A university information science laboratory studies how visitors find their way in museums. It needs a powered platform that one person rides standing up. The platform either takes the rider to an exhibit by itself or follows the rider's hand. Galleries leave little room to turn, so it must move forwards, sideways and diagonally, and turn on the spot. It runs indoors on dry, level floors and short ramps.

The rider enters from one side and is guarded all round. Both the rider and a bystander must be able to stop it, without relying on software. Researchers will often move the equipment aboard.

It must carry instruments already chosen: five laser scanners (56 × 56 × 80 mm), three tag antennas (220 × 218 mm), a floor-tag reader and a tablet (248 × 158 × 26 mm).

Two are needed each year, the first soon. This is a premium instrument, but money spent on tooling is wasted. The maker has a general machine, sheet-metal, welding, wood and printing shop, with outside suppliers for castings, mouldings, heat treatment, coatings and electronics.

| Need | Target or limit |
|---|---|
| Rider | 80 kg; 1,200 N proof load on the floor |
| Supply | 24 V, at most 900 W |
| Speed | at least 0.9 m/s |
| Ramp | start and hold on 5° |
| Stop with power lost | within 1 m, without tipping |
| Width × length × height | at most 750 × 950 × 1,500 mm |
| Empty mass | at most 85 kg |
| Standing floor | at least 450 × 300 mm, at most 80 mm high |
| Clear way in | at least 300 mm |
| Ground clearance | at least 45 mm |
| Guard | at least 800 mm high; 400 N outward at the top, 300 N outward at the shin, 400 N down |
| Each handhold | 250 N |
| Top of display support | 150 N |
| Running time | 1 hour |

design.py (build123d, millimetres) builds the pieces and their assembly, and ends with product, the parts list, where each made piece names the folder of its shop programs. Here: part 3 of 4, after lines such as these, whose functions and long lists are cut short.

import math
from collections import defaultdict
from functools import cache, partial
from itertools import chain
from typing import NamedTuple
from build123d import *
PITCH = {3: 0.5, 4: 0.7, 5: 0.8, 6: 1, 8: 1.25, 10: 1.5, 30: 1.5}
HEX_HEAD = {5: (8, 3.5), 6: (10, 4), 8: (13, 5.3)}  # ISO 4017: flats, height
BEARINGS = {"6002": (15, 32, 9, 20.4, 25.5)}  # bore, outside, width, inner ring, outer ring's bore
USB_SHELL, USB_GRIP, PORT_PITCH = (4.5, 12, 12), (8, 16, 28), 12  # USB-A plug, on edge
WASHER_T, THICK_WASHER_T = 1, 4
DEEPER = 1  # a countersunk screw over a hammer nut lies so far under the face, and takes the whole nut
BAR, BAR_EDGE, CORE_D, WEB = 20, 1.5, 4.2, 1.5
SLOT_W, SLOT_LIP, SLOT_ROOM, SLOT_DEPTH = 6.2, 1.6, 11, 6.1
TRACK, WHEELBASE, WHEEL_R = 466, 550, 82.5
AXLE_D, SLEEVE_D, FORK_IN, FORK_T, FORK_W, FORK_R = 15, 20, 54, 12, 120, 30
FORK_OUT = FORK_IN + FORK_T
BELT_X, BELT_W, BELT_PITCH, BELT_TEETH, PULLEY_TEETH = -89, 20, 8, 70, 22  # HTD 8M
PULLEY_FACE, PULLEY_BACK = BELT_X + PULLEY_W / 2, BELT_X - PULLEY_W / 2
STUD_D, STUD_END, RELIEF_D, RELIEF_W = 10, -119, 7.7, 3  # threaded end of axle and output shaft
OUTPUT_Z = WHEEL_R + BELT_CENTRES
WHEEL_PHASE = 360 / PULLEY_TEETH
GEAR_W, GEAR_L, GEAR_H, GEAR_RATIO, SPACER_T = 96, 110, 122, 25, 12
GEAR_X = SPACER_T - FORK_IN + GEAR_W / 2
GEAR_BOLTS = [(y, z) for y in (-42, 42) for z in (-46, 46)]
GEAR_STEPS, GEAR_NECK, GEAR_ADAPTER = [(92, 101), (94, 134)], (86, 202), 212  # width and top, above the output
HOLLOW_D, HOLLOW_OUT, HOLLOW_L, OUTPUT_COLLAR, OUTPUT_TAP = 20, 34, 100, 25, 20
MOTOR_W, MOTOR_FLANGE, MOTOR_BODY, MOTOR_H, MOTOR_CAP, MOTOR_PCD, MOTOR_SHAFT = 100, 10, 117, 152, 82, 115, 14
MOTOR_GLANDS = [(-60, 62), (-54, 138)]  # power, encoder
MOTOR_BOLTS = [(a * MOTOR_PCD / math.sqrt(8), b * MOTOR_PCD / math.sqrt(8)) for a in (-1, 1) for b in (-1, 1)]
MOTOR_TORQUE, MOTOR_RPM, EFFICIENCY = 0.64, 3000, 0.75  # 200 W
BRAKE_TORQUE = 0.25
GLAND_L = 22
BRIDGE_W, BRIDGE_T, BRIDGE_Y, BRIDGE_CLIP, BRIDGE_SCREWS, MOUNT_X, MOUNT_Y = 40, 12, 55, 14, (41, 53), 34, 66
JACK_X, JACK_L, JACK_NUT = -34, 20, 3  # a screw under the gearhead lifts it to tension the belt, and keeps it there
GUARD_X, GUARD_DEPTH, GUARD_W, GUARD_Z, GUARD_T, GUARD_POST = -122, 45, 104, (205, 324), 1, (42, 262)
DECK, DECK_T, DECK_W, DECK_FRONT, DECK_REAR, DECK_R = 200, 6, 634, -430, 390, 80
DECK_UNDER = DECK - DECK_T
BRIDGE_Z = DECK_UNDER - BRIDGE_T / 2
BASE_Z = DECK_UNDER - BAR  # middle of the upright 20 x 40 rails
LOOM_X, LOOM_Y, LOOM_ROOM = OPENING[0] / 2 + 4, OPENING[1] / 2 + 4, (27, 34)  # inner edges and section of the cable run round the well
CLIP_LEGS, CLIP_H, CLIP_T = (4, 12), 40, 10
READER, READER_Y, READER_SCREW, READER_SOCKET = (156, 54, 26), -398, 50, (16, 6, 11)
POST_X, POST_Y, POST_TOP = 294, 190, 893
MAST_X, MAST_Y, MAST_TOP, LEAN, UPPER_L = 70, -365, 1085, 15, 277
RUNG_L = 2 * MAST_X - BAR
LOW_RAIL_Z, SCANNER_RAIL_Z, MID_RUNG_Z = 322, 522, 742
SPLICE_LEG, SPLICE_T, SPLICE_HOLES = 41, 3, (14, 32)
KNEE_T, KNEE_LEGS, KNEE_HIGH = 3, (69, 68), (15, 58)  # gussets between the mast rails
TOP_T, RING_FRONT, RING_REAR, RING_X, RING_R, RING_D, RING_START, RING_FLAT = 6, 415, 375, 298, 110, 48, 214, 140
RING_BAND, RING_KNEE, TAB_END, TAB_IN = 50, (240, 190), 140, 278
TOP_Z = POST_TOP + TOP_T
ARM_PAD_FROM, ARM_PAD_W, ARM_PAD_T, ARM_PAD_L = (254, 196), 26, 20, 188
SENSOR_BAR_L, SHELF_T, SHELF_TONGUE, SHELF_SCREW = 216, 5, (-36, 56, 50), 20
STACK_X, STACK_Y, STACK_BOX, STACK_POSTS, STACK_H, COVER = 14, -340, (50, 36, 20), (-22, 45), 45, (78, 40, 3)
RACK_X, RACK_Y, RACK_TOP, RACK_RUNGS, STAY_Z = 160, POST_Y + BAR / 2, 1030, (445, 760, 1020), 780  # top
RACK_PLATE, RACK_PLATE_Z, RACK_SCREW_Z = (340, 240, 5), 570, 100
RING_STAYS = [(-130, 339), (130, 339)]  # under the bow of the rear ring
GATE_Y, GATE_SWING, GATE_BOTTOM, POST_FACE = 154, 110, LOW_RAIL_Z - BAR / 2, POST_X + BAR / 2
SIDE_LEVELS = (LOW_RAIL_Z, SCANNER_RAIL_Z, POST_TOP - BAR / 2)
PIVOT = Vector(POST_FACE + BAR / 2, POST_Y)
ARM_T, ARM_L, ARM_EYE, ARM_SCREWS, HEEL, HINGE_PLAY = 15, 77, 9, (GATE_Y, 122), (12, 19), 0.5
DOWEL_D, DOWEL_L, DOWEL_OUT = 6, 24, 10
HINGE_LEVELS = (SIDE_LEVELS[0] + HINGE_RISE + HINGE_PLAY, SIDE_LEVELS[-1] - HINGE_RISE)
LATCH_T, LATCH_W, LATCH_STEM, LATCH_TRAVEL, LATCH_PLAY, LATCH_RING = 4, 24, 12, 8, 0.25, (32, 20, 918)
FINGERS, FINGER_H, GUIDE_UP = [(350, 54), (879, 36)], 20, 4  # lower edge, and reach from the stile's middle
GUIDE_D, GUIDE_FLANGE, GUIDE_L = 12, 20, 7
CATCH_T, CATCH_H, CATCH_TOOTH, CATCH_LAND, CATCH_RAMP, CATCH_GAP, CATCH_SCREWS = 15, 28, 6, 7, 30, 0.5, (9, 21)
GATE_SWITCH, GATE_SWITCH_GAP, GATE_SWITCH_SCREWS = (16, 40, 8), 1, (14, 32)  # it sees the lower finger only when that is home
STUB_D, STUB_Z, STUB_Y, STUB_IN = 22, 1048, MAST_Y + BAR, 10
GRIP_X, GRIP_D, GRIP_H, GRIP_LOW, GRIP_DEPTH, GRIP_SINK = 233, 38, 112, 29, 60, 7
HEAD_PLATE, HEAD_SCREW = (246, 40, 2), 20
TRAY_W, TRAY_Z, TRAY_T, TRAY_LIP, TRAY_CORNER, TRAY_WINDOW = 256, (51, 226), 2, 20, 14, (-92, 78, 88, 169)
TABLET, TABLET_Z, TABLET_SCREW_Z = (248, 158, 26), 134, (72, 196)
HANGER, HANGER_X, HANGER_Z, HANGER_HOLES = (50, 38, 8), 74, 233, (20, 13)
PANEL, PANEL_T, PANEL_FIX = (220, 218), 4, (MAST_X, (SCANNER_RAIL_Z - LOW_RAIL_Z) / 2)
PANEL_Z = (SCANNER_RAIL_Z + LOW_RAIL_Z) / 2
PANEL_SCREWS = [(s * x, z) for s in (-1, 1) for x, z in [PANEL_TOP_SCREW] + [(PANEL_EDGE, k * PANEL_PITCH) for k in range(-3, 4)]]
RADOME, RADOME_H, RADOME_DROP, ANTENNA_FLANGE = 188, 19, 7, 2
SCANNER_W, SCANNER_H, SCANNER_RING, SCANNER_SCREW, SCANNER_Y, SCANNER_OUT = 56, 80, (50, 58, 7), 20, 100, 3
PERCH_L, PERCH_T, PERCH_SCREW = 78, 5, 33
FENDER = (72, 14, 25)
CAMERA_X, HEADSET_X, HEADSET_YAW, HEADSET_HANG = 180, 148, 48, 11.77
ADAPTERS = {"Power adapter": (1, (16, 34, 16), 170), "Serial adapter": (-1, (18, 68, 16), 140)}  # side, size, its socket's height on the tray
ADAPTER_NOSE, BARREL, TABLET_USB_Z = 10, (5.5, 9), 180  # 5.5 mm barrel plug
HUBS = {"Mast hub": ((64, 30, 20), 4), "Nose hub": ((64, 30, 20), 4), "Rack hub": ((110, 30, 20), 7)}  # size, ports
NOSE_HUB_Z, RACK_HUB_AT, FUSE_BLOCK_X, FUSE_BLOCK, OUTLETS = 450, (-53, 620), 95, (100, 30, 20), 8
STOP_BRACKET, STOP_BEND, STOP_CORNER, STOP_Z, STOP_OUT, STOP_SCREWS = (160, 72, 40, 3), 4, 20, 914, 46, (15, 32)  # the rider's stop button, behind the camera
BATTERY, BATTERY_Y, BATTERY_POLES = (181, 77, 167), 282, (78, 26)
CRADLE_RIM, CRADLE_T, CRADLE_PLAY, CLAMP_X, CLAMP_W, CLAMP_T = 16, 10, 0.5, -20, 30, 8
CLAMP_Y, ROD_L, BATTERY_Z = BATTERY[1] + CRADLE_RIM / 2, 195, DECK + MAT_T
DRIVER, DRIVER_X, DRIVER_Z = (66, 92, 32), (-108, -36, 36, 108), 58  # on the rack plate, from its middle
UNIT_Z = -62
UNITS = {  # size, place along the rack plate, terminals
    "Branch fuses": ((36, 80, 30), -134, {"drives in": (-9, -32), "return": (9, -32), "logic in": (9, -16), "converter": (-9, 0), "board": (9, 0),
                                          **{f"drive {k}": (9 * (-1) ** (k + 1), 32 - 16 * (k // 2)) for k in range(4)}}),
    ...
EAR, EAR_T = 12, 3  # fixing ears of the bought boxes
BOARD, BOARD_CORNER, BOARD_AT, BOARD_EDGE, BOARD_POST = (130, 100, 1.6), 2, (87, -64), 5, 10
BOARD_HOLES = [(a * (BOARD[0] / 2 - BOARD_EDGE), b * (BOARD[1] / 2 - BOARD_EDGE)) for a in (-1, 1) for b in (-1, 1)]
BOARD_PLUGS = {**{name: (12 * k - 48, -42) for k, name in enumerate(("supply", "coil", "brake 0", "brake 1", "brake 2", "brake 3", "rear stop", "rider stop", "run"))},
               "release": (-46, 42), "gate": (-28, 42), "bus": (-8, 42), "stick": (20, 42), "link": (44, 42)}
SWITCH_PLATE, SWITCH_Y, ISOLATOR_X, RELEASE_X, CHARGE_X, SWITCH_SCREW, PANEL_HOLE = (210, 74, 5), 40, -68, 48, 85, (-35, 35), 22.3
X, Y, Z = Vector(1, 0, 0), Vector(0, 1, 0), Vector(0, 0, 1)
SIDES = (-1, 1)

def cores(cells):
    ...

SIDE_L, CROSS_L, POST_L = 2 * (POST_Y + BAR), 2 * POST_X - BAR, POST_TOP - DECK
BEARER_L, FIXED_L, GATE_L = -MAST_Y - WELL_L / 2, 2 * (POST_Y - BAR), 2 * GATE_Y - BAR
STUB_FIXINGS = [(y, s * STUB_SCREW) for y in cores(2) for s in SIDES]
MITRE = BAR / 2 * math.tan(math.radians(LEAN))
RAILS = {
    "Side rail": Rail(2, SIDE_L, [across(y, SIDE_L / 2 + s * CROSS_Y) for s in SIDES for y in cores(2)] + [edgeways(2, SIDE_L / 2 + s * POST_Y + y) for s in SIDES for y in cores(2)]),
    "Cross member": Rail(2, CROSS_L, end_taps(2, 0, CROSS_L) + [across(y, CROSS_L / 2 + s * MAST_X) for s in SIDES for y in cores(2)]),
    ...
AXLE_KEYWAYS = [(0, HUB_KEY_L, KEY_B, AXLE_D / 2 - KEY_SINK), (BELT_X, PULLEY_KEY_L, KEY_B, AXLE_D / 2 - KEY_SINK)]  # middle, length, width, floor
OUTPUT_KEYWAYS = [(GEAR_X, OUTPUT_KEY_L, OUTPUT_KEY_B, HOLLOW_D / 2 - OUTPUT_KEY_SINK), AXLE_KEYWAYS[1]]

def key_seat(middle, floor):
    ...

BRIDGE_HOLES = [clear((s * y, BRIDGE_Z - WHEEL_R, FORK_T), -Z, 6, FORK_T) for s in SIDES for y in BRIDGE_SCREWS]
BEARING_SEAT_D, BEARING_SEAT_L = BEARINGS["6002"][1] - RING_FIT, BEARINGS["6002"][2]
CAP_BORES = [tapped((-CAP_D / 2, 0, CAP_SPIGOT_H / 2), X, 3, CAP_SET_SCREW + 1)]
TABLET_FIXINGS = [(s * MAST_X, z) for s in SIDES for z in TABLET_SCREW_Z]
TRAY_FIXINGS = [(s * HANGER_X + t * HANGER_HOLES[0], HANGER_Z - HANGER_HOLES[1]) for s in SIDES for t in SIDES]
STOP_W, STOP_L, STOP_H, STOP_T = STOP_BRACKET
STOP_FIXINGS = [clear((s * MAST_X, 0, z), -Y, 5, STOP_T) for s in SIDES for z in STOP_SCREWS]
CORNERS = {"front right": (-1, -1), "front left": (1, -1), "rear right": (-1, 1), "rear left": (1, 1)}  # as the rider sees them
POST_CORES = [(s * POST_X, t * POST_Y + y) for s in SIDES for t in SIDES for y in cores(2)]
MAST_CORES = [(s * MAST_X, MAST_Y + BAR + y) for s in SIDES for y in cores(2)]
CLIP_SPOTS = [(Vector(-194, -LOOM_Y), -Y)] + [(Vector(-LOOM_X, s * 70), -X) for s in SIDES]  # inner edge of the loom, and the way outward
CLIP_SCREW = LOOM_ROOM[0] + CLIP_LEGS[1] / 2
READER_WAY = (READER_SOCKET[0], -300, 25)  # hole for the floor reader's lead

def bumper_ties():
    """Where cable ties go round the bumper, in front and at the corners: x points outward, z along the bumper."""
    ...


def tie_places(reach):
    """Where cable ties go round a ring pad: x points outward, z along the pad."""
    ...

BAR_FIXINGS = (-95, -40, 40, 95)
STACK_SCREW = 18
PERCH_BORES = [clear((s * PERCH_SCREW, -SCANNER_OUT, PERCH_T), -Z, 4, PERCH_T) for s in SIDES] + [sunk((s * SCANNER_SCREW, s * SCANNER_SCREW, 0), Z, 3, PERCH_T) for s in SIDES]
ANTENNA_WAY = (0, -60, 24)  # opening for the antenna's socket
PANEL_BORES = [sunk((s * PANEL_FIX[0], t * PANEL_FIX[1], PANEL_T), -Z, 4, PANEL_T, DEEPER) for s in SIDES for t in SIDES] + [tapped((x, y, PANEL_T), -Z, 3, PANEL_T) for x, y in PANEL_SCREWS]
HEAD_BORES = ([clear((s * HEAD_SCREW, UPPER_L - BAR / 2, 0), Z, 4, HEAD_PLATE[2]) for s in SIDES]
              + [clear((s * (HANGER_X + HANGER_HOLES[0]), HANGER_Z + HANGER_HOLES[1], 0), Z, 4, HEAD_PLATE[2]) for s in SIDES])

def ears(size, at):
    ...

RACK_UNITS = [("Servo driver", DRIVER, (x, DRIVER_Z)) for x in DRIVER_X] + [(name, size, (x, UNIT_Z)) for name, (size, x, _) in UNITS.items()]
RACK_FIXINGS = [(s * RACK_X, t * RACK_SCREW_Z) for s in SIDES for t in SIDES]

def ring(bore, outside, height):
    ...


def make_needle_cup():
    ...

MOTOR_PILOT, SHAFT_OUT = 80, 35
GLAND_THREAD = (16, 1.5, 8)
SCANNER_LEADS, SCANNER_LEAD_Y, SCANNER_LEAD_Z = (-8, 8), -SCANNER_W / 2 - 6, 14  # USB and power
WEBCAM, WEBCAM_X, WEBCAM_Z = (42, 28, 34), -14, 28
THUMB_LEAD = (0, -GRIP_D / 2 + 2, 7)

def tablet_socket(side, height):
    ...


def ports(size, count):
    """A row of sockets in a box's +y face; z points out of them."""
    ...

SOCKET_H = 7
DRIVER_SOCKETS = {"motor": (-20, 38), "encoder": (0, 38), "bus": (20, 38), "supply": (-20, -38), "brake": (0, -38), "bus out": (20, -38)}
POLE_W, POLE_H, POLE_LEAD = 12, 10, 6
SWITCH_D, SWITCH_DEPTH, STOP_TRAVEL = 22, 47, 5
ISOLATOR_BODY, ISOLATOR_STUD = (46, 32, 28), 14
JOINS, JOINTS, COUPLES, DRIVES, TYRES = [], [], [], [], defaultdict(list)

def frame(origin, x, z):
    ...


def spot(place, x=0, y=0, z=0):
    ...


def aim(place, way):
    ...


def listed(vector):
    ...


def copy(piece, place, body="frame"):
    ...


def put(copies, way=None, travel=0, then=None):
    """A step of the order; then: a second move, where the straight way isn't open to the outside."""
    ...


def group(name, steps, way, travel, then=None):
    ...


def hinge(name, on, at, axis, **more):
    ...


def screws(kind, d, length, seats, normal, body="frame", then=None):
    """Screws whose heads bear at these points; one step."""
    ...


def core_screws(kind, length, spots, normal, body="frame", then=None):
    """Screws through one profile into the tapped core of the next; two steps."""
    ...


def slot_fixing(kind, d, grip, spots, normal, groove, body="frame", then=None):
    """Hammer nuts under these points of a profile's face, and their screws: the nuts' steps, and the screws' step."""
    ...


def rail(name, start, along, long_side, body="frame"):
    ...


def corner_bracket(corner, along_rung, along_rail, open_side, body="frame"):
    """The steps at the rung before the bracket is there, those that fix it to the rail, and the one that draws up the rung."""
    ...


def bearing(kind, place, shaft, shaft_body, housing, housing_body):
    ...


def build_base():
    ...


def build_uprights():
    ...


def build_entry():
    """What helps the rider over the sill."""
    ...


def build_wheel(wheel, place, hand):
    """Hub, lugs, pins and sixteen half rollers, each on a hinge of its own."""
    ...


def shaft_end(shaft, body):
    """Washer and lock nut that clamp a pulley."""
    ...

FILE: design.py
def build_drive(corner, sx, sy):
    wheel, output, rotor = f"{corner} wheel", f"{corner} output", f"{corner} rotor"
    module, out = frame((sx * TRACK / 2, sy * WHEELBASE / 2, 0), sx * X, Z), sx * X
    axle_at, shaft_at = (module * frame((0, 0, z), Z, X) for z in (WHEEL_R, OUTPUT_Z))
    axle_at *= Rot(0, 0, sx * WHEEL_PHASE)
    up = aim(axle_at, X)
    axle = copy("Axle", axle_at, wheel)
    hub_key, axle_key = (copy(name, axle_at * Location(key_seat(way[0], way[3])), wheel) for name, way in zip(("Hub key", "Pulley key"), AXLE_KEYWAYS))
    steps = [put(axle), put(hub_key, up, 8), *group(wheel, build_wheel(wheel, axle_at, sx * sy), -out, 160),
             put(copy("Wheel sleeve", axle_at * Pos(0, 0, -FORK_IN), wheel), -out, 105)]
    for s, name in zip(SIDES, ("Drive plate", "Fork plate")):
        plate_at = module * frame((s * FORK_OUT, 0, WHEEL_R), -s * Y, -s * X)
        plate = copy(name, plate_at)
        rings = bearing("Axle", plate_at * Pos(0, 0, FORK_T - BEARING_SEAT_L), axle, wheel, plate, "frame")
        steps += group(f"{corner} {name.lower()}", [put(plate), put(rings, -s * out, 12)], s * out, 70)
    steps.append(put([copy("Bridge", module * frame((0, s * BRIDGE_Y, BRIDGE_Z), s * X, Z)) for s in SIDES], Z, 25))
    steps += [screws("Cap", 6, 20, [spot(module, s * FORK_OUT, b.at[0], BRIDGE_Z) for b in BRIDGE_HOLES], s * out) for s in SIDES]
    steps += [put(copy("Pulley sleeve", axle_at * Pos(0, 0, PULLEY_FACE), wheel), -out, 60), put(axle_key, up, 8)]
    steps = group(f"{corner} fork", steps, -Z, 290)
    steps.append(screws("Button", 6, 16, [spot(module, s * MOUNT_X, t * MOUNT_Y, DECK) for s in SIDES for t in SIDES], Z))
    jack = screws("Hex", 6, JACK_L, [spot(module, JACK_X, 0, OUTPUT_Z - GEAR_H / 2 - HEX_HEAD[6][1])], Z)
    steps += group(f"{corner} jack", [put(jack["put"]), put(copy("Thin nut M6", module * Pos(JACK_X, 0, DECK)), -Z, JACK_L)], Z, JACK_L)

    gear_at = module * Pos(GEAR_X, 0, OUTPUT_Z)
    motor_at = gear_at * Pos(0, 0, GEAR_ADAPTER)
    case, hollow, pinion = copy("Gearhead case", gear_at), copy("Gearhead output", shaft_at * Pos(0, 0, GEAR_X), output), copy("Gearhead input", gear_at, rotor)
    housing, spindle = copy("Motor housing", motor_at), copy("Motor rotor", motor_at, rotor)  # its keyed shaft slides into the gearhead's input
    geared = [put([case, hollow, pinion]), put([housing, spindle], Z, SHAFT_OUT + 5), screws("Cap", 6, 20, [spot(motor_at, x, y, MOTOR_FLANGE) for x, y in MOTOR_BOLTS], Z),
              put([copy("Cable gland", motor_at * frame((x, 0, z), Y, -X)) for x, z in MOTOR_GLANDS], -out, 15)]
    steps += [put(copy("Gear spacer", module * frame((-FORK_IN, 0, OUTPUT_Z), Y, X)), out, 40), *group(f"{corner} geared motor", geared, out, 150),
              put([copy("Thick washer M8", module * frame((-FORK_OUT, y, OUTPUT_Z + z), Y, -X)) for y, z in GEAR_BOLTS], -out, 20),
              screws("Hex", 8, 45, [spot(module, -FORK_OUT - THICK_WASHER_T, y, OUTPUT_Z + z) for y, z in GEAR_BOLTS], -out)]
    shaft = copy("Output shaft", shaft_at, output)
    keys = [copy(name, shaft_at * Location(key_seat(way[0], way[3])), output) for name, way in zip(("Output key", "Pulley key"), OUTPUT_KEYWAYS)]
    hollow_end = shaft_at * Pos(0, 0, GEAR_X + HOLLOW_L / 2)
    cap_at = shaft_at * Pos(0, 0, GEAR_X + GEAR_W / 2)
    cap, set_screw = copy("Shaft cap", cap_at), copy("Set screw M3x6", cap_at * frame(CAP_BORES[0].at, Y, -X))
    steps += [*group(f"{corner} output shaft", [put(shaft), put(keys, Z, 8)], -out, 125), put(copy("Thick washer M8", hollow_end, output), out, 20),
              screws("Cap", 8, 20, [spot(hollow_end, z=THICK_WASHER_T)], out, output), put(cap, out, 25), put(set_screw, -Z, 12, out * 80)]
    lower, upper = copy("Pulley", axle_at * Pos(0, 0, BELT_X), wheel), copy("Pulley", shaft_at * Pos(0, 0, BELT_X), output)
    belt = copy("Belt", module * frame((BELT_X, 0, WHEEL_R), Z, X))
    # The endless belt is looped over both pulleys, which then go on together
    steps += group(f"{corner} belt", [put([lower, upper]), {**put(belt), "in_place": "wound"}], -out, PULLEY_FACE - STUD_END + 1)
    steps += shaft_end(axle_at, wheel) + shaft_end(shaft_at, output)
    # A spanner reaches the gearhead's bolts and the guard's screws from the side, and the guard lifts off upward, with the batteries in place.
    posts = [(s * GUARD_POST[0], GUARD_POST[1]) for s in SIDES]
    steps += [put([copy("Guard standoff", module * frame((-FORK_OUT, y, z), Y, -X)) for y, z in posts], -out, 20, Z * 800),
              put(copy("Belt guard", module * frame((GUARD_X, 0, GUARD_Z[0]), Y, X)), -out, GUARD_DEPTH + 2), screws("Hex", 5, 8, [spot(module, GUARD_X, y, z) for y, z in posts], -out)]

    hinge(wheel, "frame", axle_at.position, X)
    hinge(output, "frame", gear_at.position, X)
    hinge(rotor, "frame", motor_at.position, Z)
    COUPLES.extend([{"follows": output, "drive": wheel, "between": [upper, lower], "belt": belt},
                    {"follows": rotor, "drive": output, "ratio": sx * GEAR_RATIO, "between": [pinion, hollow], "unit": True}])
    rated = MOTOR_TORQUE * GEAR_RATIO * EFFICIENCY
    DRIVES.append({"joint": wheel, "by": [housing, spindle], "rated": rated, "peak": 1.8 * rated, "speed": 6 * MOTOR_RPM / GEAR_RATIO, "brake": True})
    return steps


def build_scanner(on_rail, outward, body="frame"):
    place = frame(Vector(on_rail) + outward * SCANNER_OUT, outward.cross(Z), Z)
    perch, scanner = copy("Scanner perch", place, body), copy("Scanner", place * Pos(0, 0, PERCH_T), body)
    collar, fender = copy("Scanner collar", place * Pos(0, 0, PERCH_T + SCANNER_RING[1]), body), copy("Fender", place * Pos(0, SCANNER_W / 2, 10 - FENDER[2]), body)
    JOINS.append([fender, perch, "glue"])
    nuts, fixing = slot_fixing("Button", 4, PERCH_T, [spot(place, *b.at[:2]) for b in PERCH_BORES[:2]], Z, aim(place, X), body)
    unit = [put(perch), put([scanner, collar], Z, 10), screws("Sunk", 3, 10, [spot(place, *b.at) for b in PERCH_BORES[2:]], -Z, body), put(fender, outward, 10)]
    return nuts + group(scanner.lower(), unit, outward, 80) + [fixing]


def build_antenna(middle, outward, groove, body="frame"):
    place = frame(middle, Z.cross(outward), outward)
    nuts, fixing = slot_fixing("Sunk", 4, PANEL_T - DEEPER, [spot(place, *b.at[:2]) for b in PANEL_BORES if b.sink], outward, groove, body)
    return nuts + [put(copy("Antenna plate", place, body), outward, 30), fixing, put(copy("Antenna", place * Pos(0, 0, PANEL_T), body), outward, 30),
                   screws("Button", 3, 5, [spot(place, x, y, PANEL_T + ANTENNA_FLANGE) for x, y in PANEL_SCREWS], outward, body)]


def build_side(s, body):
    steps = build_antenna((s * (POST_X + BAR / 2), 0, PANEL_Z), s * X, Y, body)
    for t in SIDES:
        steps += build_scanner((s * POST_X, t * SCANNER_Y, SCANNER_RAIL_Z + BAR / 2), s * X, body)
    return steps


def build_hinge_block(z, up):
    """Its middle lies at that height; its bush faces up or down, toward its arm."""
    block, bush = (copy(name, frame(PIVOT + Z * at, X, Z * up)) for name, at in (("Hinge block", z), ("Gate bush", z + up * BAR / 2)))
    JOINS.append([bush, block, "press"])
    return [*group(block.lower(), [put(block), put(bush, Z * up, 12)], -Z * up, DOWEL_OUT + 2, X * 60),
            *core_screws("Button", 35, [(POST_FACE - BAR, POST_Y + y, z) for y in cores(2)], -X, then=Vector(-POST_X / 2, -POST_Y))]


def build_gate():
    """The upper arm rests on its block; the lower block lies over its arm, so the gate can't be lifted off."""
    low, _, high = SIDE_LEVELS
    steps = [put([rail("Gate rail", (POST_X, -GATE_L / 2, z), Y, Z, "gate") for z in SIDE_LEVELS])]
    for s in SIDES:
        steps += [put(rail("Gate stile", (POST_X, s * GATE_Y, GATE_BOTTOM), Z, Y, "gate"), s * Y, 30),
                  *core_screws("Button", 35, [(POST_X, s * (GATE_Y + BAR / 2), z) for z in SIDE_LEVELS], s * Y, "gate")]
    for z, up in ((low, 1), (high, -1)):
        arm, dowel = copy("Hinge arm", Pos(PIVOT + Z * (z - ARM_T / 2)), "gate"), copy("Dowel", frame(PIVOT + Z * (z + up * (ARM_T / 2 + DOWEL_OUT - DOWEL_L)), X, Z * up), "gate")
        JOINS.append([dowel, arm, "press"])
        nuts, fixing = zip(*[slot_fixing("Button", 5, BAR, [(POST_FACE, y, z)], X, groove, "gate") for y, groove in zip(ARM_SCREWS, (Z, Y))])
        steps += [*chain(*nuts), *group(arm.lower(), [put(arm), put(dowel, Z * up, DOWEL_L)], X, 30), *fixing]
    guides = [(POST_FACE, -GATE_Y, z + GUIDE_UP) for z, _ in FINGERS]
    nuts, fixing = slot_fixing("Button", 5, GUIDE_L, guides, X, Z, "gate")
    steps += [*nuts, put(copy("Latch bar", frame((POST_FACE + LATCH_PLAY, -GATE_Y, 0), Y, X), "latch"), X, 30), put([copy("Latch guide", frame(at, Y, X), "gate") for at in guides], X, 15), fixing]
    hinge("gate", "frame", PIVOT + Z * SCANNER_RAIL_Z, Z, range=[0, GATE_SWING], after={"latch": LATCH_TRAVEL}, holds_by=["Latch bar-1", "Gate catch-1"])
    JOINTS.append({"name": "latch", "type": "slide", "on": "gate", "moves": "latch", "at": [POST_FACE + LATCH_T / 2, -GATE_Y, sum(z for *_, z in guides) / 2], "axis": [0, 0, 1],
                   "range": [0, LATCH_TRAVEL], "holds_by": "hand"})
    high_block, low_block = build_hinge_block(HINGE_LEVELS[1], 1), build_hinge_block(HINGE_LEVELS[0], -1)
    return high_block + group("gate", steps + build_side(1, "gate"), Z, DOWEL_OUT + 2, X * 120) + low_block


GATE_SWITCH_AT = frame((POST_FACE, -POST_Y - BAR / 2, FINGERS[0][0] - GATE_SWITCH_GAP), Y, X)


def build_catches():
    steps, slot = [], BAR / 2 - POST_Y
    for z, _ in FINGERS:
        nuts, fixing = slot_fixing("Button", 5, BAR, [(POST_FACE, slot, z - CATCH_GAP - y) for y in CATCH_SCREWS], X, Z)
        steps += [*nuts, put(copy("Gate catch", frame((POST_FACE, slot + CATCH_T / 2, z - CATCH_GAP), X, -Y)), -Z, CATCH_TOOTH + 2, X * 60), fixing]
    nuts, fixing = slot_fixing("Button", 4, GATE_SWITCH[2], [spot(GATE_SWITCH_AT, 0, -y) for y in GATE_SWITCH_SCREWS], X, Z)
    return steps + [*nuts, put(copy("Gate switch", GATE_SWITCH_AT), X, 30), fixing]


HUB_PLACES = {"Mast hub": Pos(0, MAST_Y + BAR, MID_RUNG_Z + BAR / 2), "Nose hub": frame((0, MAST_Y, NOSE_HUB_Z), X, Y),
              "Rack hub": frame((RACK_HUB_AT[0], RACK_Y + BAR / 2, RACK_HUB_AT[1]), -X, -Y)}
FUSE_BLOCK_PLACE = frame((FUSE_BLOCK_X, RACK_Y + BAR / 2, RACK_HUB_AT[1]), -X, -Y)


def build_hub(name, on, used, travel=20, then=None):
    """A hub with the plugs of its first sockets."""
    place = HUB_PLACES[name]
    hub, plugs = copy(name, place), [copy("USB plug", place * port) for port in ports(*HUBS[name])[:used]]
    JOINS.append([hub, on, "glue"])  # a self-adhesive hook-and-loop pad
    JOINS.extend([usb, hub, "press"] for usb in plugs)
    return group(name.lower(), [put(hub), put(plugs, aim(place, Y), 15)], aim(place, Z), travel, then)


def build_stop(name, place, panel_t):
    """The button, and the nut behind its panel."""
    JOINTS.append({"name": name, "type": "slide", "on": "frame", "moves": name, "at": listed(place.position), "axis": [0, 0, -1], "range": [0, STOP_TRAVEL]})
    return [put([copy("Stop body", place), copy("Stop head", place, name)], Z, SWITCH_DEPTH + 5), put(copy("Switch nut", place * Pos(0, 0, -panel_t - 6)), -Z, SWITCH_DEPTH)]


STOP_PLACE = frame((0, MAST_Y + 2 * BAR, STOP_Z), X, -Z)
RIDER_STOP = spot(STOP_PLACE, STACK_X, -STOP_OUT)


def build_rider_stop():
    nuts, fixing = slot_fixing("Button", 5, STOP_T, [spot(STOP_PLACE, *b.at) for b in STOP_FIXINGS], Y, Z)
    return nuts + group("stop bracket", [put(copy("Stop bracket", STOP_PLACE)), *build_stop("rider stop", Pos(RIDER_STOP), STOP_T)], Y, 40) + [fixing]


def build_mast():
    middle, slot_y = MAST_Y + BAR, MAST_Y + BAR / 2
    steps = [put([rail("Mast rail", (s * MAST_X, middle, DECK), Z, Y) for s in SIDES], Z, 30), *core_screws("Cap", 60, [(x, y, BASE_Z - BAR) for x, y in MAST_CORES], -Z)]
    for z, faces in ((DECK + BAR / 2, (1,)), (SCANNER_RAIL_Z, (1,)), (MID_RUNG_Z, SIDES)):
        brackets = [corner_bracket(Vector(s * RUNG_L / 2, slot_y, z + t * BAR / 2), -s * X, t * Z, -Y) for s in SIDES for t in faces]
        nuts, on_rails, drawn_up = (list(chain(*part)) for part in zip(*brackets))
        rung = rail("Mast rung", (-RUNG_L / 2, middle, z), X, Y)
        steps += on_rails + group(rung.lower(), [put(rung), *nuts], -Y, 50) + drawn_up
    steps += build_hub("Mast hub", "Mast rung-3", 4) + build_antenna((0, MAST_Y, PANEL_Z), -Y, Z) + build_scanner((0, slot_y, SCANNER_RAIL_Z + BAR / 2), -Y)
    return steps + build_hub("Nose hub", "Antenna plate-3", 4, 120, Z * POST_L) + build_rider_stop()


def build_ring(s, end, reach):
    place = frame((0, 0, POST_TOP), s * X, Z)
    plate = copy(f"{end} top plate", place)
    nuts, fixing = slot_fixing("Sunk", 5, TOP_T - DEEPER, [(-POST_X, s * GATE_Y, POST_TOP)], Z, Y)
    held = [(x, y) for x, y in POST_CORES + RING_STAYS if s * y > 0]
    steps = nuts + [put(plate, Z, 30), screws("Button", 5, 20, [(x, y, TOP_Z) for x, y in held], Z), fixing]
    if s > 0:
        steps = [put([rail("Ring stay", (x, y, DECK), Z, Y) for x, y in RING_STAYS], Z, 30), screws("Cap", 5, 20, [(x, y, DECK_UNDER) for x, y in RING_STAYS], -Z)] + steps
    if s < 0:
        bar_y, bar_z = MAST_Y - BAR / 2, TOP_Z + BAR / 2
        under_nuts, under = slot_fixing("Sunk", 5, TOP_T - DEEPER, [(x, bar_y, TOP_Z) for x in BAR_FIXINGS], -Z, X)
        mast_nuts, through = slot_fixing("Button", 5, BAR, [(t * MAST_X, MAST_Y, bar_z) for t in SIDES], -Y, Z)
        steps += mast_nuts + group("sensor bar", [put(rail("Sensor bar", (-SENSOR_BAR_L / 2, bar_y, bar_z), X, Z))] + under_nuts, -Y, 60) + [through, under]
    middle = place * Pos(0, 0, TOP_T / 2)
    pad = copy(f"{end} ring pad", middle)
    ties = [copy("Cable tie", middle * Location(tie)) for tie in tie_places(reach)]
    JOINS.extend([[pad, plate, "glue"]] + [[tie, pad, "tie"] for tie in ties])
    slant = math.degrees(math.atan2(reach - RING_BAND - RING_KNEE[1], RING_KNEE[0] - RING_FLAT))
    arms = [copy("Arm pad", place * Pos(t * ARM_PAD_FROM[0], ARM_PAD_FROM[1], TOP_T) * Rot(0, 0, 90 + t * (90 - slant)) * Pos((ARM_PAD_L - ARM_PAD_W) / 2, 0, 0)) for t in SIDES]
    JOINS.extend([arm, plate, "glue"] for arm in arms)
    return steps + [put(pad, s * Y, reach - RING_START + 10), {**put(ties), "in_place": "tied"}, put(arms, Z, 30)]

def build_shelf():
    shelf = Pos(0, 0, TOP_Z + BAR)
    top, cover = spot(shelf, z=SHELF_T).Z, shelf * Pos(0, STACK_Y, SHELF_T + STACK_H)
    stack = [STACK_X + s * STACK_SCREW for s in SIDES]
    nuts, fixing = slot_fixing("Button", 4, SHELF_T, [spot(shelf, s * SHELF_SCREW, MAST_Y - BAR / 2) for s in SIDES], Z, X)
    lid = [put(copy("Sensor cover", cover)), put(copy("Gyro", cover * Pos(STACK_X, 0, -STACK_BOX[2])), -Z, 10), screws("Button", 3, 8, [spot(cover, x, 0, COVER[2]) for x in stack], Z)]
    steps = [put(copy("Sensor shelf", shelf)), put(copy("Front camera", Pos(STACK_X, STACK_Y, top)), Z, 10), screws("Button", 3, 10, [spot(shelf, x, STACK_Y) for x in stack], -Z),
             put([copy("Cover standoff", Pos(x, STACK_Y, top)) for x in STACK_POSTS], Z, 10), *group("sensor cover", lid, Z, 30),
             screws("Button", 4, 8, [spot(cover, x, 0, COVER[2]) for x in STACK_POSTS], Z)]
    return nuts + group("sensor shelf", steps, Z, 30) + [fixing]


def build_handlebar():
    steps = []
    for s, control in zip(SIDES, ("Thumb stick", "Run button")):
        stub, low = copy("Handle stub", frame((s * (MAST_X + BAR / 2), STUB_Y, STUB_Z), Z, s * X)), Vector(s * GRIP_X, STUB_Y, STUB_Z - GRIP_LOW)
        grip, switch = copy("Grip", frame(low, -s * X, Z)), copy(control, Pos(low + Z * GRIP_H))
        steps += [put(stub, s * X, 20), screws("Button", 5, 30, [(s * (MAST_X - BAR / 2 - KNEE_T), STUB_Y + y, STUB_Z + z) for y, z in STUB_FIXINGS], -s * X)]
        if s > 0:
            headset = copy("Headset", Pos(HEADSET_X, STUB_Y, STUB_Z + HEADSET_HANG) * Rot(0, 0, HEADSET_YAW))
            camera = copy("Clip camera", Pos(CAMERA_X, STUB_Y, STUB_Z))
            JOINS.extend([[headset, stub, "rests"], [camera, stub, "clamp"]])
            steps += [put(headset, X, GRIP_X - HEADSET_X + 60), put(camera, X, GRIP_X - CAMERA_X + 30)]
        steps += [put(grip, s * X, GRIP_D), screws("Cap", 6, 30, [low + Z * GRIP_SINK], -Z, then=-Y * 150), put(switch, Z, 25)]
    return steps


UPPER = Pos(0, MAST_Y, MAST_TOP) * Rot(LEAN, 0, 0)  # the leaning top of the mast: y to the rear, z along the rails
BEHIND = UPPER * frame((0, BAR, 0), -X, Y)  # the rear faces of those rails
TABLET_PLACE = BEHIND * Pos(0, TABLET_Z, TRAY_T)


def build_display():
    rear, up = aim(UPPER, Y), aim(UPPER, Z)
    steps = []
    for s in SIDES:
        low_nuts, low = slot_fixing("Button", 5, SPLICE_T, [(s * MAST_X, MAST_Y, MAST_TOP - z) for z in SPLICE_HOLES], -Y, Z)
        high_nuts, high = slot_fixing("Button", 5, SPLICE_T, [spot(UPPER, s * MAST_X, 0, z) for z in SPLICE_HOLES], -rear, up)
        upright, cap = rail("Display rail", spot(UPPER, s * MAST_X, BAR / 2, -MITRE), up, rear), copy("End cap", UPPER * Pos(s * MAST_X, BAR / 2, UPPER_L))
        JOINS.append([cap, upright, "press"])
        steps += low_nuts + [put(upright, Z, 30), put(cap, up, 15)] + high_nuts
        steps += [put(copy("Splice plate", frame((s * MAST_X, MAST_Y, MAST_TOP), X, -Y)), -Y, 30), low, high]
        face = s * (MAST_X - BAR / 2)
        high_nuts, high = slot_fixing("Button", 5, KNEE_T, [spot(UPPER, face, BAR / 2, z) for z in KNEE_HIGH], -s * X, up)
        steps += high_nuts + [put(copy("Knee gusset", frame((min(face, face - s * KNEE_T), MAST_Y, MAST_TOP), Y, X)), -s * X, 20), high]
    steps.append(put(rail("Head rung", spot(UPPER, -RUNG_L / 2, BAR / 2, UPPER_L - BAR / 2), X, up), up, 30))
    for s in SIDES:
        steps += chain(*corner_bracket(spot(UPPER, s * RUNG_L / 2, BAR / 2, UPPER_L - BAR), -s * X, -up, -rear))
    nuts, fixing = slot_fixing("Button", 4, HEAD_PLATE[2], [spot(BEHIND, *b.at) for b in HEAD_BORES[:2]], rear, X)
    unit = [put(copy("Tablet tray", BEHIND)), put([copy("Tray hanger", BEHIND * Pos(s * HANGER_X, HANGER_Z, TRAY_T)) for s in SIDES], rear, 30), screws("Button", 4, 8, [spot(BEHIND, x, y) for x, y in TRAY_FIXINGS], -rear)]
    steps += nuts + [put(copy("Head plate", BEHIND), rear, 30), fixing, *group("tray", unit, rear, 40), screws("Button", 4, 8, [spot(BEHIND, *b.at) for b in HEAD_BORES[2:]], -rear)]
    through_rails = screws("Cap", 3, 20, [spot(UPPER, x, SLOT_DEPTH, z) for x, z in TABLET_FIXINGS], -rear)  # their heads lie on the slots' floors
    tablet = copy("Tablet", TABLET_PLACE)
    steps += [put(tablet, rear, 40), {**through_rails, "travel": 35}]
    for name, s, z in [(name, s, z) for name, (s, _, z) in ADAPTERS.items()] + [("USB plug", -1, TABLET_USB_Z)]:
        plugged = copy(name, TABLET_PLACE * tablet_socket(s, z))
        JOINS.append([plugged, tablet, "press"])
        steps.append(put(plugged, -s * X, 20))
    return steps


RACK = frame((0, RACK_Y + BAR / 2, RACK_PLATE_Z), -X, Y)
SWITCHES = Pos(0, RACK_Y, RACK_RUNGS[1] + BAR / 2)
POLES = [Vector(BATTERY_POLES[0], BATTERY_Y + s * BATTERY[1] / 2 + t * BATTERY_POLES[1], BATTERY_Z + BATTERY[2]) for s in SIDES for t in SIDES]


def build_electrics():
    rods = [(CLAMP_X, BATTERY_Y + s * CLAMP_Y) for s in SIDES]
    top = BATTERY_Z + BATTERY[2]
    steps = [put(copy("Battery cradle", Pos(0, BATTERY_Y, DECK)), Z, 20), put(copy("Battery mat", Pos(0, BATTERY_Y, DECK)), Z, 20)]
    JOINS.append(["Battery mat-1", "Base plate-1", "glue"])
    steps += [put(copy("Battery", Pos(0, BATTERY_Y + s * BATTERY[1] / 2, BATTERY_Z)), Z, 15, Y * 220) for s in SIDES]
    steps += [put(copy("Clamp rod", Pos(x, y, DECK_UNDER + ROD_L)), Z, 20, Y * s * 100) for s, (x, y) in zip(SIDES, rods)]
    steps += [put([copy("Nut M6", Pos(x, y, DECK + CRADLE_T)) for x, y in rods], Z, ROD_L - CRADLE_T), put(copy("Battery clamp", Pos(CLAMP_X, BATTERY_Y, top)), Z, 25), put([copy("Lock nut M6", Pos(x, y, top + CLAMP_T)) for x, y in rods], Z, 15)]
    boots = [copy("Terminal boot", Pos(pole)) for pole in POLES]
    JOINS.extend([boot, f"Battery-{k // 2 + 1}", "press"] for k, boot in enumerate(boots))
    steps.append(put(boots, Z, 20))
    for at, out in CLIP_SPOTS:
        clip, way_in = copy("Loom clip", frame(at + Z * DECK - out.cross(Z) * CLIP_T / 2, out, out.cross(Z))), out * 120 if out.X else Z * POST_L
        steps += [put(clip, Z, CLIP_H + 5, way_in), screws("Cap", 4, 45, [at + out * CLIP_SCREW + Z * (DECK + CLIP_H)], Z, then=way_in)]
    face = RACK * Pos(0, 0, RACK_PLATE[2])
    board = face * Pos(*BOARD_AT, BOARD_POST)
    plate, block = copy("Rack plate", RACK), copy("Fuse block", FUSE_BLOCK_PLACE)
    JOINS.append([block, plate, "glue"])  # a self-adhesive hook-and-loop pad
    unit = [put(plate), put([copy(name, face * Pos(*at, 0)) for name, _, at in RACK_UNITS], Y, 20),
            screws("Button", 4, 8, [spot(face, x, y, EAR_T) for _, size, at in RACK_UNITS for x, y in ears(size, at)], Y),
            put([copy("Board standoff", board * Pos(x, y, -BOARD_POST)) for x, y in BOARD_HOLES], Y, 10), put(copy("Controller board", board), Y, 20),
            screws("Button", 3, 6, [spot(board, x, y, BOARD[2]) for x, y in BOARD_HOLES], Y), put(block, -Y, 10), *build_hub("Rack hub", plate, 6)]
    nuts, fixing = slot_fixing("Button", 4, RACK_PLATE[2], [spot(RACK, x, y) for x, y in RACK_FIXINGS], Y, Z)
    steps += nuts + group("rack", unit, Y, FUSE_BLOCK[2] + 5, Z * 650) + [fixing]
    stop, isolator, release, charge = (SWITCHES * Pos(x, SWITCH_Y, SWITCH_PLATE[2]) for x in (0, ISOLATOR_X, RELEASE_X, CHARGE_X))
    unit = [put(copy("Switch plate", SWITCHES)), *build_stop("rear stop", stop, SWITCH_PLATE[2]),
            put([copy("Release switch", release), copy("Charge socket", charge)], Z, SWITCH_DEPTH + 5),
            put([copy("Switch nut", at * Pos(0, 0, -SWITCH_PLATE[2] - 6)) for at in (release, charge)], -Z, SWITCH_DEPTH),
            put(copy("Isolator", isolator), -Z, SWITCH_DEPTH), put(copy("Switch nut", isolator), Z, 35)]
    nuts, fixing = slot_fixing("Button", 4, SWITCH_PLATE[2], [spot(SWITCHES, x) for x in SWITCH_SCREW], Z, X)
    return steps + nuts + group("switches", unit, Z, 60) + [fixing]


def build_bumpers():
    steps = []
    for s in SIDES:
        bumper = copy("Bumper", frame((0, 0, DECK - DECK_T / 2), s * X, s * Z))
        ties = [copy("Bumper tie", Pos(0, 0, DECK - DECK_T / 2) * Location(tie)) for tie in bumper_ties() if s * tie.origin.X > 0]
        JOINS.extend([[bumper, "Base plate-1", "glue"]] + [[tie, bumper, "tie"] for tie in ties])
        steps += [put(bumper, s * X, DECK_W / 2), {**put(ties), "in_place": "tied"}]
    return steps


def build_all():
    steps = build_base() + build_uprights() + build_entry()
    for corner, (sx, sy) in CORNERS.items():
        steps += build_drive(corner, sx, sy)
    return (steps + build_electrics() + build_side(-1, "frame") + build_gate() + build_catches() + build_mast()
            + build_ring(-1, "Front", RING_FRONT) + build_ring(1, "Rear", RING_REAR) + build_shelf() + build_display() + build_handlebar() + build_bumpers())


# ================================================================ cables
# Rails and what hangs on them:
#   24 V battery: two 12 V 20 Ah blocks in series > 60 A main fuse > isolator. The charge socket (10 A) and the brake release (2 A) lie before the isolator, on fuses of their own.
#   24 V drives: isolator > contactor > four 20 A branch fuses, each with its own terminal > four servo drivers (the motors take 10 A rated, 18 A peak each; each driver is set to draw at most 7 A from the supply).
#   24 V logic: isolator > two 10 A branch fuses > converter, and controller board with its own 3 A fuse.
#   12 V 10 A, converter: tablet (red lead, 2 A), and the fuse block, which feeds five scanners (0.7 A each), nose hub and rack hub by a lead each.
#   5 V, USB: tablet > mast hub (two cameras, gyro) > nose hub (front scanner's data, front antenna, floor reader) > rack hub (four scanners' data, two antennas).
#   5 V 1 A, regulator on the board: microcontroller, RS-485 bus to the drivers, link to the tablet, thumb stick. A stick voltage outside 0.5 to 4.5 V is a fault, and stops the drives.
#   Each motor and its brake: one 8 mm cable from its driver. Each encoder: one 6 mm cable to its driver.
#   The contactor's coil (0.2 A) and the four brakes (0.2 A each) are fed through the rear stop, the rider's stop, the release switch and the run relay, in series and without software.
#   The run relay is fed through the gate switch and the run button. It drops half a second after either opens, which leaves the board time to ramp down.
#   After a stop the board waits for a new press of the run button. It limits sideways speed to 0.5 m/s.
#   The release switch opens that chain and lifts the brakes straight from the battery or the charger, so that the vehicle can be pushed while switched off.
#   The 7 mm leads at battery, isolator and contactor are single cores of 10 mm2; every other lead has its return in the same sheath.
#   Leads on mast, posts and gate are tied to the rails every 150 mm; all five of the gate hang in a loop at its hinge. The ties aren't drawn
RUBBER, RED, GREY, BLUE, WHITE = "black rubber", "#b0281e plastic", "#b5b5b2 plastic", "#6f8fd0 plastic", "white plastic"
LANE, SWEEP, TIGHTEST = 8.2, 60, 3.2  # spacing in the loom; widest bend; tightest bend, in diameters
CHASE_Y = 315  # where the leads rise behind the rack


def cable(d, finish, corners, on_gate=0):
    """A lead along straight runs with round bends; its first on_gate corners move with the gate."""
    corners = [Vector(c) for c in corners]
    runs = [b - a for a, b in zip(corners, corners[1:])]
    bends = [0, *(math.tan(math.radians(before.get_angle(after)) / 2) for before, after in zip(runs, runs[1:])), 0]

    def room(run, k, other):
        """A bend's share of a run: half, or more if it needs it; all of it at the lead's ends."""
        whole = 0.96 * run.length
        return whole if other in (0, len(runs)) else min(max(whole / 2, TIGHTEST * d * bends[k]), whole - TIGHTEST * d * bends[other])

    through = [(0, corners[0], runs[0])]
    for k, (before, after) in enumerate(zip(runs, runs[1:]), 1):
        reach = min(room(before, k, k - 1), room(after, k, k + 1), SWEEP * bends[k])
        through += [(k, corners[k] - before.normalized() * reach, before), (k, corners[k] + after.normalized() * reach, after)]
    through.append((len(runs), corners[-1], runs[-1]))
    kept = [p for p, q in zip(through, through[1:]) if (p[1] - q[1]).length > d or p is through[0]] + through[-1:]
    return {"d": d, "finish": finish, "through": [["gate" if k < on_gate else "frame", [round(v, 1) for v in p], listed(way.normalized())] for k, p, way in kept]}


def plug(at, way, length):
    """The last run of a lead, into a socket that looks along way."""
    return [Vector(at) + way * length, Vector(at)]


def rack_plug(size, at, socket, length):
    return plug(spot(RACK, at[0] + socket[0], at[1] + socket[1], RACK_PLATE[2] + size[2] + SOCKET_H), Y, length)


def unit_plug(name, terminal, length):
    size, x, terminals = UNITS[name]
    return rack_plug(size, (x, UNIT_Z), terminals[terminal], length)


def board_plug(name, length):
    x, y = BOARD_PLUGS[name]
    return plug(spot(RACK, BOARD_AT[0] + x, BOARD_AT[1] + y, RACK_PLATE[2] + BOARD_POST + BOARD[2]), Y, length)


def loom(lane, x, beside=0):
    """From the front of the deck at x, round the well on the fixed side, and up before the rack; two thin leads may lie beside each other in one lane."""
    row, column = divmod(lane, 3)
    z, y, side, rise = DECK + LANE * (row + 0.55), LOOM_Y + 5 + LANE * column, -LOOM_X - 5 - LANE * column, -136 + 9 * lane
    return [Vector(p) + Vector(beside, beside, beside) for p in ((x, -y, z), (side, -y, z), (side, y, z), (rise, y, z), (rise, y, 408))]


def behind_rack(path, end):
    """On from the loom, under the rack plate, to a socket on its back."""
    return [*path, (path[-1].X, CHASE_Y, path[-1].Z), (end[0].X, CHASE_Y, 460), *end]


def before_rack(path, end):
    """On from the loom to a socket on the rack plate's front."""
    return [*path, (end[0].X, path[-1].Y, 490), *end]


def coil(centre, radius, turns, step):
    """Spare cable, hung in a plane across the vehicle; it begins and ends at the top."""
    corner = radius / math.cos(math.pi / 6)
    return [Vector(centre) + Vector(math.sin(k * math.pi / 3) * step[0], 0, math.cos(k * math.pi / 3)) * (corner - 1.2 * (k % 7)) + Y * step[1] * k / 6 for k in range(6 * turns + 1)]


def motor_cables():
    leads = []
    for k, (sx, sy) in enumerate(CORNERS.values()):
        at = (-sx * DRIVER_X[3 if sy > 0 else 2], DRIVER_Z)
        for n, ((x, z), d, socket) in enumerate(zip(MOTOR_GLANDS, (8, 6), ("motor", "encoder"))):
            gland = Vector(sx * (TRACK / 2 + GEAR_X + x + GLAND_THREAD[2] + 1), sy * WHEELBASE / 2, OUTPUT_Z + GEAR_ADAPTER + z)
            mouth = gland - X * sx * (GLAND_THREAD[2] + GLAND_L)
            bend = mouth - X * sx * (31 - 6 * n)
            end = rack_plug(DRIVER, at, DRIVER_SOCKETS[socket], 58 + 9 * n)
            if sy < 0:
                path = loom(2 * k + n, bend.X if sx < 0 else bend.X - 20)
                path = [(bend.X, -215, gland.Z - 60), (bend.X, path[0].Y, 380), *behind_rack(path, end)]
            else:
                path = [(bend.X, end[0].Y + 5, gland.Z), *end] if socket == "encoder" else end
            leads.append(cable(d, RUBBER, [gland, mouth, bend, *path]))
    return leads


def supply_cables():
    fuse, contactor, branch = (partial(unit_plug, name) for name in ("Main fuse", "Contactor", "Branch fuses"))
    lugs = [pole - X * POLE_W / 2 + Z * POLE_LEAD for pole in POLES]
    under = spot(SWITCHES, 0, SWITCH_Y, SWITCH_PLATE[2] - SWITCH_DEPTH)

    def from_switch(x, end):
        start = under + X * x
        return [start, start - Z * 24, (start.X, end[0].Y + 20, start.Z - 24), (end[0].X, end[0].Y, end[0].Z + 90), *end]

    def driver(k, socket, length):
        return rack_plug(DRIVER, (DRIVER_X[k], DRIVER_Z), DRIVER_SOCKETS[socket], length)

    def jumper(d, finish, a, b):
        top = max(a[0].Y, b[0].Y)
        return cable(d, finish, [a[1], (a[0].X, top, a[0].Z), (b[0].X, top, b[0].Z), b[1]])

    leads = [cable(7, RED, [lugs[0], lugs[0] - X * 40, (20, 290, 425), (40, 335, 440), *fuse("in", 75)]),
             cable(7, RUBBER, [lugs[3], lugs[3] - X * 45, (20, 345, 440), *fuse("return", 70)]),
             cable(7, RED, [lugs[1], lugs[1] - X * 14, lugs[1] + Vector(-86, -26, 8), lugs[2] + Vector(-86, 26, 8), lugs[2] - X * 14, lugs[2]]),
             cable(7, RED, from_switch(ISOLATOR_X - ISOLATOR_STUD, fuse("out", 85))), cable(7, RED, from_switch(ISOLATOR_X + ISOLATOR_STUD, contactor("in", 70))),
             cable(5, RUBBER, from_switch(CHARGE_X, fuse("charge", 70))), cable(4, WHITE, from_switch(0, board_plug("rear stop", 85))),
             cable(3, RED, from_switch(RELEASE_X + 5, fuse("release", 55))), cable(4, WHITE, from_switch(RELEASE_X - 5, board_plug("release", 75))),
             jumper(7, RED, contactor("out", 30), branch("drives in", 30)), jumper(7, RUBBER, fuse("return out", 40), branch("return", 40)),
             jumper(5, RED, contactor("tap", 22), branch("logic in", 22)),
             jumper(4, RED, branch("converter", 55), unit_plug("Converter", "in", 55)), jumper(4, RED, branch("board", 62), board_plug("supply", 62)),
             jumper(4, RUBBER, contactor("coil", 18), board_plug("coil", 35)), jumper(4, GREY, board_plug("bus", 30), driver(3, "bus out", 20))]
    for k in range(4):
        leads += [jumper(7, RED, branch(f"drive {k}", 34 + 7 * k), driver(k, "supply", 30)), jumper(3, WHITE, board_plug(f"brake {k}", 30), driver(k, "brake", 14 + 4 * k))]
    return leads + [jumper(4, GREY, driver(k + 1, "bus", 18), driver(k, "bus out", 18)) for k in range(3)]


def usb_plug(name, k, length):
    port = HUB_PLACES[name] * ports(*HUBS[name])[k]
    return plug(spot(port, z=USB_GRIP[2]), aim(port, Z), length)


def hub_lead(name, side, length):
    """A hub's own lead: to its host on the side +1, for power on the other."""
    width, depth, height = HUBS[name][0]
    return plug(spot(HUB_PLACES[name], side * (width / 2 - 5), depth / 2, height / 2), aim(HUB_PLACES[name], Y), length)


def outlet(k, length):
    return plug(spot(FUSE_BLOCK_PLACE * ports(FUSE_BLOCK, OUTLETS)[k], z=SOCKET_H), -Z, length)


def down_the_mast(lane, x, behind, beside=0):
    """Down the back of the mast, behind the lowest rung, and along the loom to the rack."""
    path = loom(lane, -20 - 6 * lane, beside)
    return [(x, behind, 330), (x * 0.15 + 10, behind + 8, path[0].Z + 22), (0, -235, path[0].Z), *path]


BEHIND_MAST = MAST_Y + 2 * BAR + 8


def control_cables():
    """From the tablet, the grips, the rider's stop and the gate switch."""
    back = BEHIND_MAST
    red, blue = ([spot(TABLET_PLACE * tablet_socket(s, z), 0, ADAPTER_NOSE - size[1] - run, size[0] / 2) for run in (0, 32)] for s, size, z in ADAPTERS.values())
    usb = spot(TABLET_PLACE * tablet_socket(-1, TABLET_USB_Z), z=USB_GRIP[2])
    thumb = Vector(-GRIP_X, STUB_Y, STUB_Z - GRIP_LOW + GRIP_H) + Vector(THUMB_LEAD)
    button = Vector(GRIP_X, STUB_Y - 11, STUB_Z - GRIP_LOW + GRIP_H)
    stop, gate = RIDER_STOP - Z * SWITCH_DEPTH, spot(GATE_SWITCH_AT, 0, -GATE_SWITCH[1], GATE_SWITCH[2] / 2)
    hank = [(78, -385, 830), (100, -385, 800), (140, -385, 765), (178, -385, 772), (160, -380, 812), (112, -378, 822), (66, -378, 848), (24, -378, 812), (74, -381, 796), (116, -386, 826),
            (172, -392, 800), (160, -392, 752), (122, -390, 790), (104, -388, 846), (58, -388, 842), (40, -386, 795)]
    return [
        cable(7, RED, [*red, spot(UPPER, -TRAY_W / 2 - 10, 6, 92), (-88, -385, 1140), (-92, -376, 1060), (-126, -366, 975), (-88, -345, 925), (-88, -340, 800), (-89, back + 5, 745), (-70, back + 6, 690),
                       *behind_rack(down_the_mast(4, -62, back + 4), unit_plug("Converter", "tablet", 66))]),
        cable(4, BLUE, [*blue, (96, -312, 1062), (88, -318, 960), (92, -345, 830), (86, -345, 660), (87, back + 4, 590), (60, back + 4, 520), *behind_rack(down_the_mast(5, 24, back), board_plug("link", 75))]),
        cable(4, GREY, [usb, usb + X * 17, usb + Vector(4, -42, -12), (88, -402, 1180), (86, -372, 1040), (94, -352, 940), (92, -352, 856), *hank, (20, -350, 800), (27, -290, 800), *hub_lead("Mast hub", 1, 40)]),
        cable(5, WHITE, [thumb, thumb - Y * 22, (-222, -384, 1092), (-196, -376, 1072), (-194, -372, 985), (-160, -364, 958), (-94, -345, 1012), (-92, -318, 950), (-90, -314, 860), (-50, back, 820),
                         *behind_rack(down_the_mast(6, -46, back), board_plug("stick", 85))]),
        cable(3, RUBBER, [button, button + Z * 14, button + Vector(-28, -6, 14), (196, -366, 1030), (130, -320, 960), (90, -312, 860), (50, back, 820), *behind_rack(down_the_mast(7, 46, back, 1), board_plug("run", 60))]),
        cable(3, RUBBER, [gate, gate - Z * 45, (308, -216, 245), (272, -215, 226), *behind_rack(loom(7, 262, -1), board_plug("gate", 80))]),
        cable(4, RUBBER, [stop, stop - Z * 25, (38, back, 810), *behind_rack(down_the_mast(11, 38, back), board_plug("rider stop", 55))]),
    ]


def front_cables():
    """Cameras, gyro, and the scanner, antenna and floor reader in front."""
    back = BEHIND_MAST
    data, power = (Vector(x, MAST_Y + BAR / 2 - SCANNER_OUT - SCANNER_LEAD_Y, SCANNER_RAIL_Z + BAR / 2 + PERCH_T + SCANNER_LEAD_Z) for x in SCANNER_LEADS)
    antenna = Vector(0, MAST_Y + 8, PANEL_Z + ANTENNA_WAY[1])
    reader = Vector(READER_SOCKET[0], READER_Y + READER[1] / 2 + READER_SOCKET[1], DECK_UNDER - READER[2] + READER_SOCKET[2])
    stack = [Vector(STACK_X + STACK_BOX[0] / 2, STACK_Y - 11, TOP_Z + BAR + SHELF_T + z) for z in (STACK_BOX[2] / 2, STACK_H - STACK_BOX[2] / 2)]
    webcam = Vector(CAMERA_X + WEBCAM_X, STUB_Y + WEBCAM[1] / 2, STUB_Z + WEBCAM_Z + WEBCAM[2] / 2)

    def drop(start, y, end):
        return [start, (start.X, y, start.Z), (end[0].X, y, end[0].Z), *end]

    return [
        *[cable(4, GREY, [start, start + X * 15, (56, -379, 936 + 5 * k), (104, -379, 934 + 5 * k), (112 + 5 * k, -350, 920), (104 + 5 * k, -330, 840), (60, -270, 800), *usb_plug("Mast hub", 3 - k, 24 + 6 * k)])
          for k, start in enumerate(stack)],
        cable(3, RUBBER, [webcam, webcam + Y * 24, (120, -296, 960), (92, -280, 850), (-6, -262, 810), *usb_plug("Mast hub", 1, 36)]),
        cable(4, RUBBER, [*usb_plug("Mast hub", 0, 22)[::-1], (-22, -290, 600), (27, -310, 400), *hub_lead("Nose hub", 1, 55)]),
        cable(4, RUBBER, drop(data, -300, usb_plug("Nose hub", 1, 24))),
        cable(4, RUBBER, [antenna, antenna + Y * 45, (6, -312, 389), *usb_plug("Nose hub", 2, 18)]),
        cable(4, RUBBER, [reader, (reader.X, READER_WAY[1] + 4, reader.Z), (reader.X, READER_WAY[1] - 4, 240), (18, -330, 330), *usb_plug("Nose hub", 3, 40)]),
        cable(5, RUBBER, [*hub_lead("Nose hub", -1, 60)[::-1], *before_rack(down_the_mast(8, -34, back + 8), outlet(4, 40))]),
        cable(4, RUBBER, [*usb_plug("Nose hub", 0, 36)[::-1], *before_rack(down_the_mast(9, -20, back + 20), hub_lead("Rack hub", 1, 70))]),
        cable(4, RUBBER, [power, power + Y * 32, *before_rack(down_the_mast(10, power.X, back + 20), outlet(3, 40))]),
    ]


def side_cables():
    """Two scanners, each with a data lead and a power lead, and an antenna on each side."""
    leads = []
    inner, z = POST_X + SCANNER_OUT + SCANNER_LEAD_Y, SCANNER_RAIL_Z + BAR / 2 + PERCH_T + SCANNER_LEAD_Z
    starts = [(inner, t * SCANNER_Y + offset, z) for offset in SCANNER_LEADS for t in SIDES] + [(POST_FACE - 8, 0, PANEL_Z + ANTENNA_WAY[1])]
    for s, sockets, outlets in ((-1, (5, 4, 3), (7, 6)), (1, (0, 1, 2), (0, 1))):
        data = [usb_plug("Rack hub", n, 24 + 8 * k) for k, n in enumerate(sockets)]
        for k, ((x, y, height), end) in enumerate(zip(starts, [*data[:2], *[outlet(n, 34) for n in outlets], data[2]])):
            tied = s * (inner - 2 - 5 * k)
            path = [(s * x, y, height), (s * (inner - 20), y, height), (tied, 134, 600 + 6 * k)]
            if s > 0:  # the loop: 270 mm of lead for a span that opens to 160
                path += [(tied, 150, 500 + 6 * k), (tied - 36, 160, 500 + 6 * k)]
            if k == 0:
                spare = coil((-213, 166, 692), 58, 4, (1, -6)) if s < 0 else coil((226, 166, 712), 48, 4, (-1, -6))
                path += [(s * 278, 165, 700), *spare, (s * 130, 150, 690)]
            else:
                path += [(s * 226, 172, 640 + 6 * k), (s * 175, 172, end[0].Z + 20)]
            leads.append(cable(5 if k == 0 else 4, GREY if s < 0 else RUBBER, [*path, (end[0].X, 168, end[0].Z), *end], 4 * (s > 0)))
    feed, end = outlet(2, 40), unit_plug("Converter", "sensors", 45)
    return leads + [cable(5, RUBBER, [*feed[::-1], (feed[0].X, 176, 490), (20, 176, 418), (20, end[0].Y, 418), *end]),
                    cable(4, RUBBER, [*outlet(5, 60)[::-1], *hub_lead("Rack hub", -1, 70)])]


def cables():
    return motor_cables() + supply_cables() + control_cables() + front_cables() + side_cables()


# ================================================================ the list of pieces
AL, SHEET_AL, PROFILE = "aluminium 6061-T6", "aluminium 5052-H32", "aluminium 6063-T6"
MADE = {  # material, finish
    **{name: (PROFILE, "aluminium") for name in RAILS},
    **{name: (AL, "aluminium") for name in ("Base plate", "Fork plate", "Drive plate", "Gear spacer", "Bridge", "Wheel sleeve", "Pulley sleeve", "Right hub", "Left hub", "Roller core",
                                            "Front top plate", "Rear top plate", "Sensor shelf", "Sensor cover", "Scanner perch", "Antenna plate", "Head plate", "Rack plate", "Switch plate",
                                            "Hinge arm", "Hinge block")},
    "Handle stub": (AL, "#a3a4a6 paint"), "Grip": (AL, "#97979a paint"),
    "Roller lug": ("aluminium 7075-T6", "aluminium"), "Roller pin": ("case-hardening steel 16MnCr5", "bright steel"), "Roller tyre": ("TPU", "#96803c plastic"),
    "Axle": ("steel C45", "bright steel"), "Output shaft": ("steel C45", "bright steel"), "Shaft cap": ("acetal (POM)", "#ecebe4 plastic"),
    "Belt guard": ("stainless steel 304", "stainless steel"), "Splice plate": ("stainless steel 304", "stainless steel"), "Knee gusset": ("stainless steel 304", "stainless steel"),
    "Foot well": (SHEET_AL, "aluminium"), "Tablet tray": (SHEET_AL, "#4a4e46 paint"), "Tray hanger": (AL, "black paint"),
    "Foot mat": ("rubber NR", "black rubber"), "Battery mat": ("rubber NR", "black rubber"),
    "Arm pad": ("foam", "#b4b2a6 plastic"), "Back pad": ("foam", "#b4b2a6 plastic"), "Fender": ("foam", "#f0e9cf plastic"),
    "Battery cradle": ("acetal (POM)", "black plastic"), "Battery clamp": ("acetal (POM)", "black plastic"), "Loom clip": ("acetal (POM)", "black plastic"),
    "Controller board": ("FR4", "green plastic"),
    "Latch bar": ("stainless steel 304", "stainless steel"), "Latch guide": ("brass C360", "brass"), "Gate catch": (AL, "aluminium"), "Stop bracket": (SHEET_AL, "aluminium"),
}


def unit(name, material, finish, grams, threads=()):
    return {"bought": name, "material": material, "finish": finish, "grams": grams, **({"threads": list(threads)} if threads else {})}


def thread(male, d, start, end, pitch=None):
    return {"male": male, "d": d, "pitch": pitch or PITCH[d], "from": [0, 0, start], "to": [0, 0, end]}


def bought_standoff(d, length, stud, grams):
    return unit(f"male-female hexagon standoff M{d} x {length} + {stud}, brass", "brass", "nickel", grams, [thread(True, d, 0, -stud), thread(False, d, length, length - 2.4 * d)])


GEARHEAD = f"right-angle hypoid gearbox {GEAR_RATIO}:1, hollow shaft {HOLLOW_D}, 40 N m, sealed"
MOTOR = f"brushless servo motor 24 V 200 W 3000 rpm, with {BRAKE_TORQUE} N m spring brake and 1000 count encoder"
SCANNER = "laser range scanner 12 V 8 W, 240 degrees, with a power lead and a USB lead"
STOP = "latching mushroom stop switch, round body, 22 mm panel hole, 2 NC, 10 A"
NEEDLE_BEARING = "needle roller bearing HK1010 with drawn cup, 10 x 14 x 10, greased"
GUARD_POST_L = -GUARD_X - GUARD_T - FORK_OUT
SWITCH_THREAD = thread(True, SWITCH_D, -0.5, -13, 1.5)
BLACK, DARK = "#1c1d1f paint", "#23252b plastic"
BOUGHT = {  # shape, entry
    "Axle bearing inner": (lambda b=BEARINGS["6002"]: ring(b[0], b[3], b[2]), {"bought": "BEARING 6002"}),
    "Axle bearing outer": (lambda b=BEARINGS["6002"]: ring(b[3] + 0.1, b[1], b[2]), {"bought": "BEARING 6002"}),
    "Roller bearing cup": (make_needle_cup, unit(NEEDLE_BEARING, "case-hardened sheet steel", "bright steel", 2.25)),
